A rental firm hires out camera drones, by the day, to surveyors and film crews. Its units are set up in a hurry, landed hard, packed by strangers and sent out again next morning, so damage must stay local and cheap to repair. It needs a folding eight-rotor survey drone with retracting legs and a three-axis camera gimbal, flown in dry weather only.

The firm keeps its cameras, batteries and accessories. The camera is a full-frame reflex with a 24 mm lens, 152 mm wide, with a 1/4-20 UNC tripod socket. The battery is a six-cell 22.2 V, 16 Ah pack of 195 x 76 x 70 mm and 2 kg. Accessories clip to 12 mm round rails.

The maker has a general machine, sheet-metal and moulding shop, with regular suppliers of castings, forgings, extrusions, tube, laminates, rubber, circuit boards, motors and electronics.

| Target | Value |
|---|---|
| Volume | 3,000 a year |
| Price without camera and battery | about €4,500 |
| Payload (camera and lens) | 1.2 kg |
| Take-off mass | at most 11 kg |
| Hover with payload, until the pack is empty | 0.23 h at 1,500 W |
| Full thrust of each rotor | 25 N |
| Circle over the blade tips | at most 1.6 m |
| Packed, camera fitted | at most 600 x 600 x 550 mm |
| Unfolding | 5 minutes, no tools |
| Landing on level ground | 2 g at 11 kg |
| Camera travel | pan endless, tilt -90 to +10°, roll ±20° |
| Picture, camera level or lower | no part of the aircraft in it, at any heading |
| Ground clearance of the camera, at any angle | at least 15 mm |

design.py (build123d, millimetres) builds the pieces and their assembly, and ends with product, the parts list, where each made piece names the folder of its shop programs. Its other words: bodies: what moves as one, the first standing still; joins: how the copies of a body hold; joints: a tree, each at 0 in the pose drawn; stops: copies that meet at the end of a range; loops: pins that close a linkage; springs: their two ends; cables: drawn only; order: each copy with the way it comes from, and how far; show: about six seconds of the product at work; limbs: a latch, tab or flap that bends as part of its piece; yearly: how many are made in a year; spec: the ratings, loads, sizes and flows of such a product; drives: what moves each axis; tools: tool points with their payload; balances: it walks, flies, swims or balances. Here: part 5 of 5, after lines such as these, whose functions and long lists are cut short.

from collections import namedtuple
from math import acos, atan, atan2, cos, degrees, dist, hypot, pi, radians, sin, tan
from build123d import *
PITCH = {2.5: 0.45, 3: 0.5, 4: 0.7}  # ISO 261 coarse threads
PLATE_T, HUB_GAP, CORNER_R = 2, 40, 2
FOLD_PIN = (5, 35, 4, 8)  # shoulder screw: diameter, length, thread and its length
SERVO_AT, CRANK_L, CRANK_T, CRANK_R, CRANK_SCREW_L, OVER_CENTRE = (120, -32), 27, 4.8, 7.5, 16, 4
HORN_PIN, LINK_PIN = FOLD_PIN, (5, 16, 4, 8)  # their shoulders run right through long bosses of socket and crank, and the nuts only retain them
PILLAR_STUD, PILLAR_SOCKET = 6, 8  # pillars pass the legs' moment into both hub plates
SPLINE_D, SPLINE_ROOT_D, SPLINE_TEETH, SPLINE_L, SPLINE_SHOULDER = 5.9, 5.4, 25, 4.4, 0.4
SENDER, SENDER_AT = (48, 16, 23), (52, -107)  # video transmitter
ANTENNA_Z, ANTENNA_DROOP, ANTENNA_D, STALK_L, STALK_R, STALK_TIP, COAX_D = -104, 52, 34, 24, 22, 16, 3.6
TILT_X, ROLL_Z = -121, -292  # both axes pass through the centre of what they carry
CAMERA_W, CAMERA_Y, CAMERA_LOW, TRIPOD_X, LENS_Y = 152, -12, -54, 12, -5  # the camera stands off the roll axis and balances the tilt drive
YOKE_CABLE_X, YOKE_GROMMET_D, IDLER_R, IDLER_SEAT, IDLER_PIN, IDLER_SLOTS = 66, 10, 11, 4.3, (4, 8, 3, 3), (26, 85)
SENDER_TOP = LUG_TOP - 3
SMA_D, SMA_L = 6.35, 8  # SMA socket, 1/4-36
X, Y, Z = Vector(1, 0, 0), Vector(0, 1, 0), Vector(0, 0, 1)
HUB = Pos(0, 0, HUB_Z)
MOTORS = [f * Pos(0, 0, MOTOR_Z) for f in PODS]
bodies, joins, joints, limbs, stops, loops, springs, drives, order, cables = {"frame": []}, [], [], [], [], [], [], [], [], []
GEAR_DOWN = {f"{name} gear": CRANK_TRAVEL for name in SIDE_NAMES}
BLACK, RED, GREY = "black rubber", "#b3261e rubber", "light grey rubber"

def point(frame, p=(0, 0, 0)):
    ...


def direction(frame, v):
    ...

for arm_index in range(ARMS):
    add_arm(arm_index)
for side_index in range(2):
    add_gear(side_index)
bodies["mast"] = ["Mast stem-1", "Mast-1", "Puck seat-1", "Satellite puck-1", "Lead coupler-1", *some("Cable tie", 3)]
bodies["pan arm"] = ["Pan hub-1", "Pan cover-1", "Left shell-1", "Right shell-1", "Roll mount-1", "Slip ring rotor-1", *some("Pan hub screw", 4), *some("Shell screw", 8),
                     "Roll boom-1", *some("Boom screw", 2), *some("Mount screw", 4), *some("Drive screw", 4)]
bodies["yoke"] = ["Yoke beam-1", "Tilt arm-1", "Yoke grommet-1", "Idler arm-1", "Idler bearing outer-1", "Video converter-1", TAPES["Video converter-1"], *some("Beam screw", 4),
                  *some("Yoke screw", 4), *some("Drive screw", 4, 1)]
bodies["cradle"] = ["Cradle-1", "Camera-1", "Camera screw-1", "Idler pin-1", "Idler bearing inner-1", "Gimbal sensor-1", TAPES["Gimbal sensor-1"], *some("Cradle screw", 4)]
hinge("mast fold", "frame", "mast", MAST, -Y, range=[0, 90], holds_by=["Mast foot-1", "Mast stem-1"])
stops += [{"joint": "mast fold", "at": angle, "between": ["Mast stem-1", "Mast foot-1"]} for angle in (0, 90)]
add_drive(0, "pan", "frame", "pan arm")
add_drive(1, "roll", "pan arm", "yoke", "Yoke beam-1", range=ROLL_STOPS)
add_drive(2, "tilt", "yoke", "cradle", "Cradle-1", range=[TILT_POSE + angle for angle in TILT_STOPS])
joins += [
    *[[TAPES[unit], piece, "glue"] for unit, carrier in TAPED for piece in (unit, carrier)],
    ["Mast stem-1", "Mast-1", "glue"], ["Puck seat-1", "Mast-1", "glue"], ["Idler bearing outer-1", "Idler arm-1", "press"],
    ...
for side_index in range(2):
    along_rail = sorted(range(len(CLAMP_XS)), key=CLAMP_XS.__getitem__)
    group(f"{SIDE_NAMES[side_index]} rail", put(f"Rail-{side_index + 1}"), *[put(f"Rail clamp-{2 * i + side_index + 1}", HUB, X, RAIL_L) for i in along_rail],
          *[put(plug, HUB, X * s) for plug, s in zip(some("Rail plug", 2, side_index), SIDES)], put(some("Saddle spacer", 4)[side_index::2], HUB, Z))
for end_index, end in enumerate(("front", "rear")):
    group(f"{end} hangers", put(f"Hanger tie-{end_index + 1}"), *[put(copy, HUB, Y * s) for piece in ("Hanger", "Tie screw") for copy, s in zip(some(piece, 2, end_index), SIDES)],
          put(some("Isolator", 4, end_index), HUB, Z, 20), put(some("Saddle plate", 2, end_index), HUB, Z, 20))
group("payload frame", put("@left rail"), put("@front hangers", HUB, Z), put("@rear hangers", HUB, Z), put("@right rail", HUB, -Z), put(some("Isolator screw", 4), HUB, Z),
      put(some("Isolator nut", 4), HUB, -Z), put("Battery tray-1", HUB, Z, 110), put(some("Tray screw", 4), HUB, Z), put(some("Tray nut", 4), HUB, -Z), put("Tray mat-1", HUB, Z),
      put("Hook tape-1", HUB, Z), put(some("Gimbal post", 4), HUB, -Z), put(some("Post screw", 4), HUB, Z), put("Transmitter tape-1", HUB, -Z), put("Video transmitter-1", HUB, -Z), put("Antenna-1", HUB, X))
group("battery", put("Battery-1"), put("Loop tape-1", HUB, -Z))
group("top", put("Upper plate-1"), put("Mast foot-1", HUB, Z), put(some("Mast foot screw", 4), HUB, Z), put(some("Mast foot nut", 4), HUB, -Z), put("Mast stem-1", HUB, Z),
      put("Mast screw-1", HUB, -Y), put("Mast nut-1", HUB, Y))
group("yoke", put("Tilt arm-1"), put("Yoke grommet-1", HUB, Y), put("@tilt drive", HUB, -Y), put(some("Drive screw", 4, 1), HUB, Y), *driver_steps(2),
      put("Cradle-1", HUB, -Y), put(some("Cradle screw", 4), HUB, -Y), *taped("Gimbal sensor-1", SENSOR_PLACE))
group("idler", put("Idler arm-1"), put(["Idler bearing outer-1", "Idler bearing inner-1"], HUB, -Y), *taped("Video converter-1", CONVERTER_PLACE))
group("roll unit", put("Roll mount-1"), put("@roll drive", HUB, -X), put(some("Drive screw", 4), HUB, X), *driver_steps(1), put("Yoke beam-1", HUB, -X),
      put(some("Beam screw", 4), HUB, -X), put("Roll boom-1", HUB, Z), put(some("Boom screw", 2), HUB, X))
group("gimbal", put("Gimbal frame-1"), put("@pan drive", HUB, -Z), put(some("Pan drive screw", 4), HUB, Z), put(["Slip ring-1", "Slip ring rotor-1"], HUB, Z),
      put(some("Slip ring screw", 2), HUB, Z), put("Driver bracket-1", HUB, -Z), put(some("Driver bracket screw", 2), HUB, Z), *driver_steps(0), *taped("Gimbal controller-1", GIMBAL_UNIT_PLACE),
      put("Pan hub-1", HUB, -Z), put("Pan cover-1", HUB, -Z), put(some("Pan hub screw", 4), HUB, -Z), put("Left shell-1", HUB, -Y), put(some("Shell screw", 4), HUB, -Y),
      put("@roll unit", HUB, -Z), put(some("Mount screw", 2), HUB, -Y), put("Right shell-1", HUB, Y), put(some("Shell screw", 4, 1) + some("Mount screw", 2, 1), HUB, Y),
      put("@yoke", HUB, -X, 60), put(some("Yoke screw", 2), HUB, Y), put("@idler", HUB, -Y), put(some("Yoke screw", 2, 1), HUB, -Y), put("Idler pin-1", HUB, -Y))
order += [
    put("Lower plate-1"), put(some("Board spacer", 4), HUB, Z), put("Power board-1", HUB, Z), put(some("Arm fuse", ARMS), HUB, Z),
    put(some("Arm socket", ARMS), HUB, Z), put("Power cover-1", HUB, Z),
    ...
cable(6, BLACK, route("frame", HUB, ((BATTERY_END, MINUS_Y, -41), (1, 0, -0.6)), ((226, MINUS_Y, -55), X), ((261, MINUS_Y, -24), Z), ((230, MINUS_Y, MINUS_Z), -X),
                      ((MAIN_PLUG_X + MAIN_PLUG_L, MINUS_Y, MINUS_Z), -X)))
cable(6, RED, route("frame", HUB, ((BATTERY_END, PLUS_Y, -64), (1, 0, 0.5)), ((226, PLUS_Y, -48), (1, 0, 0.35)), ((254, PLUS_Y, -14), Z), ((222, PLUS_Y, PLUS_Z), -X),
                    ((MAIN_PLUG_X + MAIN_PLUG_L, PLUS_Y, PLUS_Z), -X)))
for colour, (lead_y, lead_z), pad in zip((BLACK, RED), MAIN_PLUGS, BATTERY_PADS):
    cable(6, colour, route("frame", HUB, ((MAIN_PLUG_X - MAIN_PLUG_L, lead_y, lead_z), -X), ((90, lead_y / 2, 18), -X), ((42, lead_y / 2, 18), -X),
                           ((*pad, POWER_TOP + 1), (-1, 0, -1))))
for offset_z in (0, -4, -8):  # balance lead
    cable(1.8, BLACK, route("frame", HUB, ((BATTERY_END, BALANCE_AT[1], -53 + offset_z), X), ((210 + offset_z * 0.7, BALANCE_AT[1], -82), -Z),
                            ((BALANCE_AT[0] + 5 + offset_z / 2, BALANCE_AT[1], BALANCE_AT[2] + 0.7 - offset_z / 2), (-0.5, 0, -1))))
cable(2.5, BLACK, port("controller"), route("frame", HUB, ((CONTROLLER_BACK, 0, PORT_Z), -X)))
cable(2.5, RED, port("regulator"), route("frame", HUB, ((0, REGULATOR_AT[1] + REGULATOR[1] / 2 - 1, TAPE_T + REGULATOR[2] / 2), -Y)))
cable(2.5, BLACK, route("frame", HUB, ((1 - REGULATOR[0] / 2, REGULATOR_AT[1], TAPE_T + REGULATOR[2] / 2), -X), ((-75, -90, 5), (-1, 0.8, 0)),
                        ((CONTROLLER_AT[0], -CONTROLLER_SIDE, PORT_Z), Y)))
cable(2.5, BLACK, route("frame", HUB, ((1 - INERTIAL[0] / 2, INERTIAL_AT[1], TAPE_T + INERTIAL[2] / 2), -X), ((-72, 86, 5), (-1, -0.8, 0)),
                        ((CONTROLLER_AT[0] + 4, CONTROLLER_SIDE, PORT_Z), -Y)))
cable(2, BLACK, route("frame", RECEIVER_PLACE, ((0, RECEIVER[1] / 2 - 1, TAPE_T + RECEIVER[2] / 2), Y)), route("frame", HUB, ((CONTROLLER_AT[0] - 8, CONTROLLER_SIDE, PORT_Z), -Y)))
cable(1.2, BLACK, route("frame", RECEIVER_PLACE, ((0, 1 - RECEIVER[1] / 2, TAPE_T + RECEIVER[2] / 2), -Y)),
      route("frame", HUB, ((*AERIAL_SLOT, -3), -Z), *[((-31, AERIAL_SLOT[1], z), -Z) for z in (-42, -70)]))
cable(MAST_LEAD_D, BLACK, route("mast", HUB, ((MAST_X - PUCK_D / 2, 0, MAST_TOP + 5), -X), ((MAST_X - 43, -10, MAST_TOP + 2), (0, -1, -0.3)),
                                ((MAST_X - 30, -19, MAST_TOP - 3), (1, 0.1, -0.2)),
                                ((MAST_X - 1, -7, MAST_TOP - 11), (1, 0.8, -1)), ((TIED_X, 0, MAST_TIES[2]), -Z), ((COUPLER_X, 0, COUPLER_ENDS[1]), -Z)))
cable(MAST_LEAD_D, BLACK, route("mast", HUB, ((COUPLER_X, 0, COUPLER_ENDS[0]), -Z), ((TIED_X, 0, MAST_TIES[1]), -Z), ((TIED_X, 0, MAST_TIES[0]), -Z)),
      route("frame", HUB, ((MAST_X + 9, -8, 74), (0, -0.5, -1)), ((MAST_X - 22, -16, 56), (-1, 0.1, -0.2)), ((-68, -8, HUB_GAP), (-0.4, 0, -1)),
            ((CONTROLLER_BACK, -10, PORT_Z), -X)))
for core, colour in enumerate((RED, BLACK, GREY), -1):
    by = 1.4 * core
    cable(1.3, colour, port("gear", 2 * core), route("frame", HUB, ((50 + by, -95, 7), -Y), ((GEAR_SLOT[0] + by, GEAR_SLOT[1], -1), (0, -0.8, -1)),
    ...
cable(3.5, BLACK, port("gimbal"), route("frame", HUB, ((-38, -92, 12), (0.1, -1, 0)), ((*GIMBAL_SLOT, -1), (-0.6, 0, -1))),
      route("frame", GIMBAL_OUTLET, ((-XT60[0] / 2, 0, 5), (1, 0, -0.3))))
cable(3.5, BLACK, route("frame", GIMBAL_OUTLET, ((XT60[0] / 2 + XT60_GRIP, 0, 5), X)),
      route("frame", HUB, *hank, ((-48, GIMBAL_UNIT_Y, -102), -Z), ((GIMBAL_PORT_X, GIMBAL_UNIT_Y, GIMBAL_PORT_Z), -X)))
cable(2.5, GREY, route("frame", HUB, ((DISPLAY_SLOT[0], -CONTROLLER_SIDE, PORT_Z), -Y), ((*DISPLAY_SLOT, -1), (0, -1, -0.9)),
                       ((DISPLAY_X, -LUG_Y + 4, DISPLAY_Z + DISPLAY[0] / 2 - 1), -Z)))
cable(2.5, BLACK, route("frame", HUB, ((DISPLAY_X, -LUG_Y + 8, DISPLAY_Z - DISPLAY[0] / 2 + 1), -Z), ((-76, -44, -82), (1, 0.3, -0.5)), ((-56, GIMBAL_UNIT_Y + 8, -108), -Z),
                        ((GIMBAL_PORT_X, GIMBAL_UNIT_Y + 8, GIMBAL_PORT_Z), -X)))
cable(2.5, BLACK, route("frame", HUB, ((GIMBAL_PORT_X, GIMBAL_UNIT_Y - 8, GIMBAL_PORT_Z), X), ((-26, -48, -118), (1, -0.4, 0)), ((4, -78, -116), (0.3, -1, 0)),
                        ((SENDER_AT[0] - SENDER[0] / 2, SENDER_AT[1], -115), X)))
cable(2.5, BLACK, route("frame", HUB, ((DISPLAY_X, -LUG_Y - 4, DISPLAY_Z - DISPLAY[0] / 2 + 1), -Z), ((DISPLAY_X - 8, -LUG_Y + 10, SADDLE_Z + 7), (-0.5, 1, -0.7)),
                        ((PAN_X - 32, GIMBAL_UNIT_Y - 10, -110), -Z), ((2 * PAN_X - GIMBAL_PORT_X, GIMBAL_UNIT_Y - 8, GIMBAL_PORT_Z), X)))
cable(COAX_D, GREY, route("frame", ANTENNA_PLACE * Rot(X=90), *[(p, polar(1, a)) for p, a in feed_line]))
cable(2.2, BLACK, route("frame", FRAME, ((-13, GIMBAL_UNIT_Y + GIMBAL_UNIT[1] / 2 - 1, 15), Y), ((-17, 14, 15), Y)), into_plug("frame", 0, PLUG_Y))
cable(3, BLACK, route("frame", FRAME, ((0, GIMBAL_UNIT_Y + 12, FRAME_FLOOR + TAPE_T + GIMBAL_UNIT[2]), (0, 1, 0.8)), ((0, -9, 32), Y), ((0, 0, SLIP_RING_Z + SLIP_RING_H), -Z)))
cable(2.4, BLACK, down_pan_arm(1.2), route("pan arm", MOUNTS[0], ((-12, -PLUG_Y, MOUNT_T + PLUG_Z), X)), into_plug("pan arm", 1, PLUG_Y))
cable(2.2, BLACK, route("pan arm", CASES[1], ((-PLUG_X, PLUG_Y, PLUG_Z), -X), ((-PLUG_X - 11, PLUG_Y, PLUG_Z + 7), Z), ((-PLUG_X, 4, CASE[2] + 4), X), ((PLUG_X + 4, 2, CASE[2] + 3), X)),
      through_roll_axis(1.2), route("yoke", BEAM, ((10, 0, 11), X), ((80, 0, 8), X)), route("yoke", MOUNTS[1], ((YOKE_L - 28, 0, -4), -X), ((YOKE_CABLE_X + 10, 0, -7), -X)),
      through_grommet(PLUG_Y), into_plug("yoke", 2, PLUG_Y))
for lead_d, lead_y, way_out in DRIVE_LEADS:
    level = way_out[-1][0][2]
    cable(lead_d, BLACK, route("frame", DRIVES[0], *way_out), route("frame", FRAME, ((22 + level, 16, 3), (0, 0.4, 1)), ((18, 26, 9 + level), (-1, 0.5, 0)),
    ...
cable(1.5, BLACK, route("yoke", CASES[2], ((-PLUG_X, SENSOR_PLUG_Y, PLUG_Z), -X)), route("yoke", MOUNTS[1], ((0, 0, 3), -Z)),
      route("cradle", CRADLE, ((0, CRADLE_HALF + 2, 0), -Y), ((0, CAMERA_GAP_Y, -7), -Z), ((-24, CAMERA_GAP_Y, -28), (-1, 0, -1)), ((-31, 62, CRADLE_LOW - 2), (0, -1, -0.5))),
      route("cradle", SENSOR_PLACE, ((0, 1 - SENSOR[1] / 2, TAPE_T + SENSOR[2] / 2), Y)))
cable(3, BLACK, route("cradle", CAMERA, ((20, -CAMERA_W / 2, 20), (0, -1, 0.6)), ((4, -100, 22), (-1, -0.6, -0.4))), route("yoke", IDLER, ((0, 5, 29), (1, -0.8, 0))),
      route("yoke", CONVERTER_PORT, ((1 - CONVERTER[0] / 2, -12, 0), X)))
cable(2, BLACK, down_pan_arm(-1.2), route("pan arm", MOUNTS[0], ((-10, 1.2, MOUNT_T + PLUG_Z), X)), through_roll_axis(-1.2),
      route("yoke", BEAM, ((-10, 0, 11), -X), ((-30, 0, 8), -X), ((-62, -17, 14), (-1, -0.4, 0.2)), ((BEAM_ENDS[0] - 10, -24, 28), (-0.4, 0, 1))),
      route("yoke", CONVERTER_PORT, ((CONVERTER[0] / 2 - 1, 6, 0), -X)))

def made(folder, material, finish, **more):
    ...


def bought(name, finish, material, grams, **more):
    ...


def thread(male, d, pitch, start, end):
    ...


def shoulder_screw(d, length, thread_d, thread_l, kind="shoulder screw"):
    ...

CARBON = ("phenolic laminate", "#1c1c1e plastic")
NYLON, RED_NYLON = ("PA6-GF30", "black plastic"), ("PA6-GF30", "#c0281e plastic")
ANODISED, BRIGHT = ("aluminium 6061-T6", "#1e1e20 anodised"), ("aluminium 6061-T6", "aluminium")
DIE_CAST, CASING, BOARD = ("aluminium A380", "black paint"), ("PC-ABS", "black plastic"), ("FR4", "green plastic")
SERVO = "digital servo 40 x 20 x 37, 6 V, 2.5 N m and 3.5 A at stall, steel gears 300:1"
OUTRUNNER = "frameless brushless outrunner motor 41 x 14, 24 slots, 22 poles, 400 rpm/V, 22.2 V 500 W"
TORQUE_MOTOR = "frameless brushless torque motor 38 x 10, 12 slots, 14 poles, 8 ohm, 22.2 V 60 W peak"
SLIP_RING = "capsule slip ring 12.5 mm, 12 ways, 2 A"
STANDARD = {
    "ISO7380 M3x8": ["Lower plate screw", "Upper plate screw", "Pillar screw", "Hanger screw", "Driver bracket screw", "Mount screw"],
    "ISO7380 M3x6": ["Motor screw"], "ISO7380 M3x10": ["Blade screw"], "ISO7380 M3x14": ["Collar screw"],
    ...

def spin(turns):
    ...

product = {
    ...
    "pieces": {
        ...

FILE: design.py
        "Servo bearer": made("servo_bearer", *ANODISED), "Crank": made("crank", *ANODISED), "Link": made("link", "aluminium 7075-T6", ANODISED[1]),
        "Leg socket": made("leg_socket", *DIE_CAST),
        "Leg tube": made("leg_tube", *CARBON), "Leg collar": made("spring_collar", *NYLON), "Leg spring": made("leg_spring", "stainless steel 304", "stainless steel"),
        "Tee": made("tee", *NYLON), "Skid": made("skid", *CARBON), "Skid buffer": made("skid_buffer", "silicone", BLACK), "End damper": made("end_damper", "rubber EPDM", BLACK),
        "Hanger": made("hanger", *DIE_CAST), "Hanger tie": made("hanger_tie", *ANODISED), "Rail": made("rail", *CARBON), "Rail clamp": made("rail_clamp", *NYLON),
        "Battery tray": made("battery_tray", *CARBON), "Tray mat": made("battery_mat", "rubber EPDM", BLACK), "Saddle plate": made("saddle", *ANODISED),
        "Gimbal post": made("standoff", *ANODISED), "Gimbal frame": made("gimbal_frame", *DIE_CAST), "Driver bracket": made("driver_bracket", *ANODISED),
        "Drive housing": made("drive_housing", *ANODISED), "Drive end shield": made("drive_lid", *ANODISED), "Drive spindle": made("drive_spindle", "aluminium 7075-T6", ANODISED[1]),
        "Driver tray": made("driver_tray", *CASING), "Driver lid": made("driver_lid", *CASING), "Driver board": made("driver_board", *BOARD),
        "Pan hub": made("pan_hub", *ANODISED), "Pan cover": made("pan_cover", *ANODISED), "Left shell": made("left_shell", *DIE_CAST), "Right shell": made("right_shell", *DIE_CAST),
        "Roll mount": made("roll_mount", *ANODISED), "Tilt arm": made("tilt_arm", *ANODISED), "Idler arm": made("idler_arm", *ANODISED), "Yoke beam": made("yoke_beam", *ANODISED),
        "Roll boom": made("roll_boom", *ANODISED), "Cradle": made("cradle", "aluminium 5052-H32", ANODISED[1]), "Gear board": made("gear_board", BOARD[0], "white plastic"),
        **{name: {"bought": standard} for standard, names in STANDARD.items() for name in names},
        "Stator": bought(OUTRUNNER, "copper", "electrical steel M270-35A", 84),
        "Rotor magnets": bought(OUTRUNNER, "nickel", "neodymium", 15),
        "Blade washer": bought("acetal shim washer 6.2 x 12 x 0.5", "white plastic", "acetal (POM)", 0.06),
        "Shaft wave washer": bought("wave spring washer 4.1 x 6, 0.9 free, 10 N at 0.5", "blackened steel", "spring steel", 0.02, flexible=True),
        "Blade wave washer": bought("wave spring washer 6.2 x 11 x 0.2, 1.5 free, 25 N at 0.6", "blackened steel", "spring steel", 0.1, flexible=True),
        "Thermal pad": bought("self-adhesive thermal gap pad", GREY, "silicone", 1),
        "Board spacer": bought("nylon spacer 6 x 3.2 x 4", "white plastic", "PA6", 0.1),
        "Arm fuse": bought("surface-mount fuse 10 x 3.1 x 3.1, 40 A, 60 V DC", "white plastic", "FR4", 0.2),
        "Arm socket": bought("XT60PW board socket, 60 A", "yellow plastic", "PA6", 4), "Arm plug": bought("XT60 cable plug, 60 A", "yellow plastic", "PA6", 4),
        **{f"Plus {half}": bought(f"AS150 anti-spark {half}, shrouded 7 mm contact, 150 A", RED_NYLON[1], "PA6", 10) for half in ("socket", "plug")},
        **{f"Minus {half}": bought(f"XT150 {half}, shrouded 6 mm contact, 150 A", NYLON[1], "PA6", 8) for half in ("socket", "plug")},
        "Gimbal socket": bought("XT60 cable socket, 60 A", "black plastic", "PA6", 4), "Gimbal plug": bought("XT60 cable plug, 60 A", "black plastic", "PA6", 4),
        "Lead coupler": bought("in-line connector, 4 ways", "dark grey plastic", "PA6", 2), "Cable tie": bought("cable tie band 2.5 mm", "black plastic", "PA6", 0.1, flexible=True),
        "Balance plug": bought("JST XH plug, 7 ways", "white plastic", "PA6", 1),
        "Flight controller": bought("cased multirotor flight controller, 5 V 3 W", "dark grey plastic", "ABS", 50),
        "Inertial unit": bought("cased inertial unit with barometer, 5 V", "aluminium", "aluminium 6061-T6", 55),
        "Power module": bought("cased power module, 22.2 V to 5 V 3 A, fused", "dark grey plastic", "ABS", 28),
        "Receiver": bought("radio receiver 2.4 GHz, 5 V", "black plastic", "ABS", 11),
        "Telemetry unit": bought("cased telemetry overlay unit, 5 V", "light grey plastic", "ABS", 30),
        "Gimbal controller": bought("cased gimbal controller, 22.2 V, motor outlets fused at 6 A", "dark grey plastic", "ABS", 63),
        "Video converter": bought("cased HDMI to AV converter, 5 V", "black plastic", "ABS", 25),
        "Gimbal sensor": bought("cased gimbal inertial sensor, 3.3 V", "black plastic", "ABS", 6),
        "Satellite puck": bought("satellite receiver and compass puck, 5 V", "black plastic", "ASA", 35),
        "Foam tape": bought("double-sided foam tape 18 x 18 x 1", "dark grey foam", "foam", 0.1),
        "Transmitter tape": bought("double-sided foam tape 36 x 14 x 3", "black foam", "foam", 0.3),
        "Servo case": bought(SERVO, "black plastic", "PA6", 62),
        "Servo output": bought(SERVO, "steel", "steel C45", 4, threads=[thread(False, 3, PITCH[3], (0, 0, SPLINE_L), (0, 0, SPLINE_L - 7))]),
        "Fold screw": shoulder_screw(*FOLD_PIN), "Horn pin": shoulder_screw(*HORN_PIN), "Idler pin": shoulder_screw(*IDLER_PIN),
        "Crank pin": shoulder_screw(*LINK_PIN, "low-head shoulder screw"),  # its head passes the leg with 1 mm to spare
        "Horn spacer": bought("aluminium spacer 8 x 5.2 x 4", "aluminium", "aluminium 6061-T6", 0.3),
        "Leg pin": bought("slotted spring pin 3 x 26, ISO 8752", "blackened steel", "spring steel", 0.9),
        "Skid pin": bought("slotted spring pin 3 x 18, ISO 8752", "blackened steel", "spring steel", 0.6),
        "Crank bush": bought("wrapped bronze bush 12 x 14 x 8, PTFE lined, ISO 3547", "bronze", "phosphor bronze", 2.5),
        "Crank screw": bought("flanged button head screw M3 x 16, ISO 7380-2", "blackened steel", "bolt steel 23MnB4", 1,
                              threads=[thread(True, 3, PITCH[3], (0, 0, 0), (0, 0, -CRANK_SCREW_L))]),
        "Servo spacer": bought("aluminium spacer 6 x 3.2 x 10", "aluminium", "aluminium 6061-T6", 0.5),
        "Damper sleeve": bought("spacer sleeve 3.5 x 2.6 x 10", "stainless steel", "stainless steel 304", 0.3),
        "Root grommet": bought("rubber grommet for a 19 mm hole", BLACK, "rubber EPDM", 0.8), "Yoke grommet": bought("rubber grommet for a 10 mm hole", BLACK, "rubber EPDM", 0.4),
        "Hub pillar": bought("hexagon pillar M3 x 40, male and female", ANODISED[1], "aluminium 6061-T6", 2.8,
                             threads=[thread(True, 3, PITCH[3], (0, 0, 0), (0, 0, -PILLAR_STUD)), thread(False, 3, PITCH[3], (0, 0, HUB_GAP), (0, 0, HUB_GAP - PILLAR_SOCKET))]),
        "Isolator": bought("hollow gimbal damper ball 15 x 8, for 7 mm holes in 3 mm plates, 8 N/mm", BLACK, "silicone", 1.3),
        "Saddle spacer": bought("aluminium spacer 6 x 3.2 x 18", "aluminium", "aluminium 6061-T6", 1),
        "Rail plug": bought("rubber end plug for 12 x 1.5 tube", BLACK, "rubber EPDM", 1),
        "Hook tape": bought("self-adhesive hook tape 50 x 25", "black fabric", "fabric", 0.5), "Loop tape": bought("self-adhesive loop tape 50 x 25", "black fabric", "fabric", 0.5),
        "Battery": bought("lithium polymer pack 6S 22.2 V 16 Ah 15C", "#9a9ca0 plastic", "lithium polymer", 2000),
        "Strap": bought("hook-and-loop webbing strap 25 mm", "#77787a fabric", "fabric", 8),
        "Video transmitter": bought("video transmitter 5.8 GHz, 12 V 4 W", "dark grey paint", "aluminium 6061-T6", 40,
                                    threads=[thread(True, SMA_D, 0.706, (SENDER[0] / 2 + 2, 0, ANTENNA_Z - SENDER_TOP), (SENDER[0] / 2 + SMA_L, 0, ANTENNA_Z - SENDER_TOP))]),
        "Antenna": bought("mushroom antenna 5.8 GHz, SMA", "light grey plastic", "ASA", 12, threads=[thread(False, SMA_D, 0.706, (2, 0, 0), (SMA_L, 0, 0))]),
        "Slip ring": bought(SLIP_RING, "black plastic", "ABS", 8), "Slip ring rotor": bought(SLIP_RING, "black plastic", "ABS", 2),
        "Gimbal stator": bought(TORQUE_MOTOR, "copper", "electrical steel M270-35A", 56),
        "Gimbal rotor": bought(TORQUE_MOTOR, "nickel", "neodymium", 29),
        "Encoder head": bought("inductive ring encoder, sensing board 22 x 10.5, sine and cosine, 3.3 V", "green plastic", "FR4", 1),
        "Encoder ring": bought("inductive ring encoder, copper target 20 x 9", "green plastic", "FR4", 0.5),
        "End shield pin": bought("slotted spring pin 1.5 x 4, ISO 8752", "blackened steel", "spring steel", 0.04),
        "Spindle wave washer": bought("wave spring washer 10.2 x 12.8, 1.1 free, 30 N at 0.5", "blackened steel", "spring steel", 0.1, flexible=True),
        "Camera": bought("full-frame reflex camera with 24 mm lens", "#232325 plastic", "magnesium", 1200,
                         threads=[thread(False, 6.35, 1.27, (TRIPOD_X, LENS_Y, CAMERA_LOW), (TRIPOD_X, LENS_Y, CAMERA_LOW + 7))]),
        "Camera screw": bought("camera screw 1/4-20 UNC x 8", "stainless steel", "stainless steel 304", 4, threads=[thread(True, 6.35, 1.27, (0, 0, 0), (0, 0, -8))]),
    },
    "bodies": bodies, "joins": joins, "joints": joints, "limbs": limbs, "stops": stops, "loops": loops, "springs": springs, "drives": drives,
    "tools": [{"on": "Camera-1", "at": point(HUB, (TILT_X, 0, ROLL_Z)), "payload_kg": 1.2}],
    "balances": True,
    # 22.2 V, 68 A in hover and 180 A at peak: battery, two 8 AWG leads, keyed AS150 and XT150 plugs, power board. Pulling the plugs cuts all drives; in flight the pilot disarms by radio.
    # 22.2 V, 40 A to each arm: fuse, XT60 outlet, coaxial cable in the tube, speed controller with 940 uF, three phase leads, stator. Its command: flight controller, ribbon, power board, signal lead.
    # 5 V, 3 A: power module to the flight controller, which feeds inertial unit, receiver, satellite puck and telemetry unit through their own leads.
    # 22.2 V, 2.1 A at peak: a 3 A outlet of the power board to the gear board. 6 V, 4 A twice: a converter for each servo (3.5 A at stall), switched off when its shunt shows a stall.
    # 22.2 V, 9 A at peak: a 10 A outlet, XT60 plug, gimbal controller. It feeds the pan driver (2.8 A), and the roll and tilt drivers (5.6 A) through three slip ring ways a pole,
    # the hollow spindles and 6 A plugs. Phase leads and encoder lead join each driver to its motor and encoder.
    # 3.3 V, 10 mA: the tilt driver's sensor outlet, with the bus, to the sensor under the camera.
    # Video: camera, HDMI lead, converter (5 V from the same lead as its output), slip ring, gimbal controller, and with 12 V, 0.4 A to the transmitter, whose socket takes the antenna.
    # The drives have no main fuse, since a blown one would drop the aircraft; each arm's outlet and the other rails are fused. The flight controller lands it at low voltage, and the charger balances the cells.
    # A coaxial or many-core lead is drawn as one cable, without the small plugs at its ends and the ties that lace it to the frame
    "cables": cables,
    "order": order,
    "show": [
        {"move": {**spin(3), "pan": 70, "tilt": -50}, "seconds": 1.5, "steady": True},
        {"move": {**spin(6), "pan": -70, "tilt": -80, "roll": 20}, "seconds": 1.5, "steady": True},
        {"move": {**spin(9), "pan": 0, "tilt": 0, "roll": 0}, "seconds": 1.5, "steady": True},
        {"move": {**spin(13), **GEAR_DOWN}, "seconds": 2.2, "steady": True},
    ],
    "spec": {
        "grams": 9200,  # an estimate: airframe 4200, battery 2000, gimbal 1400, camera 1200, avionics 400
        "volts": 22.2, "watts": 1500, "run_hours": 0.23,  # in hover, until the pack is empty
        "loads": [{"on": "Motor base-1", "newtons": 25, "way": direction(MOTORS[0], Z)}],  # a rotor's full thrust
    },
}
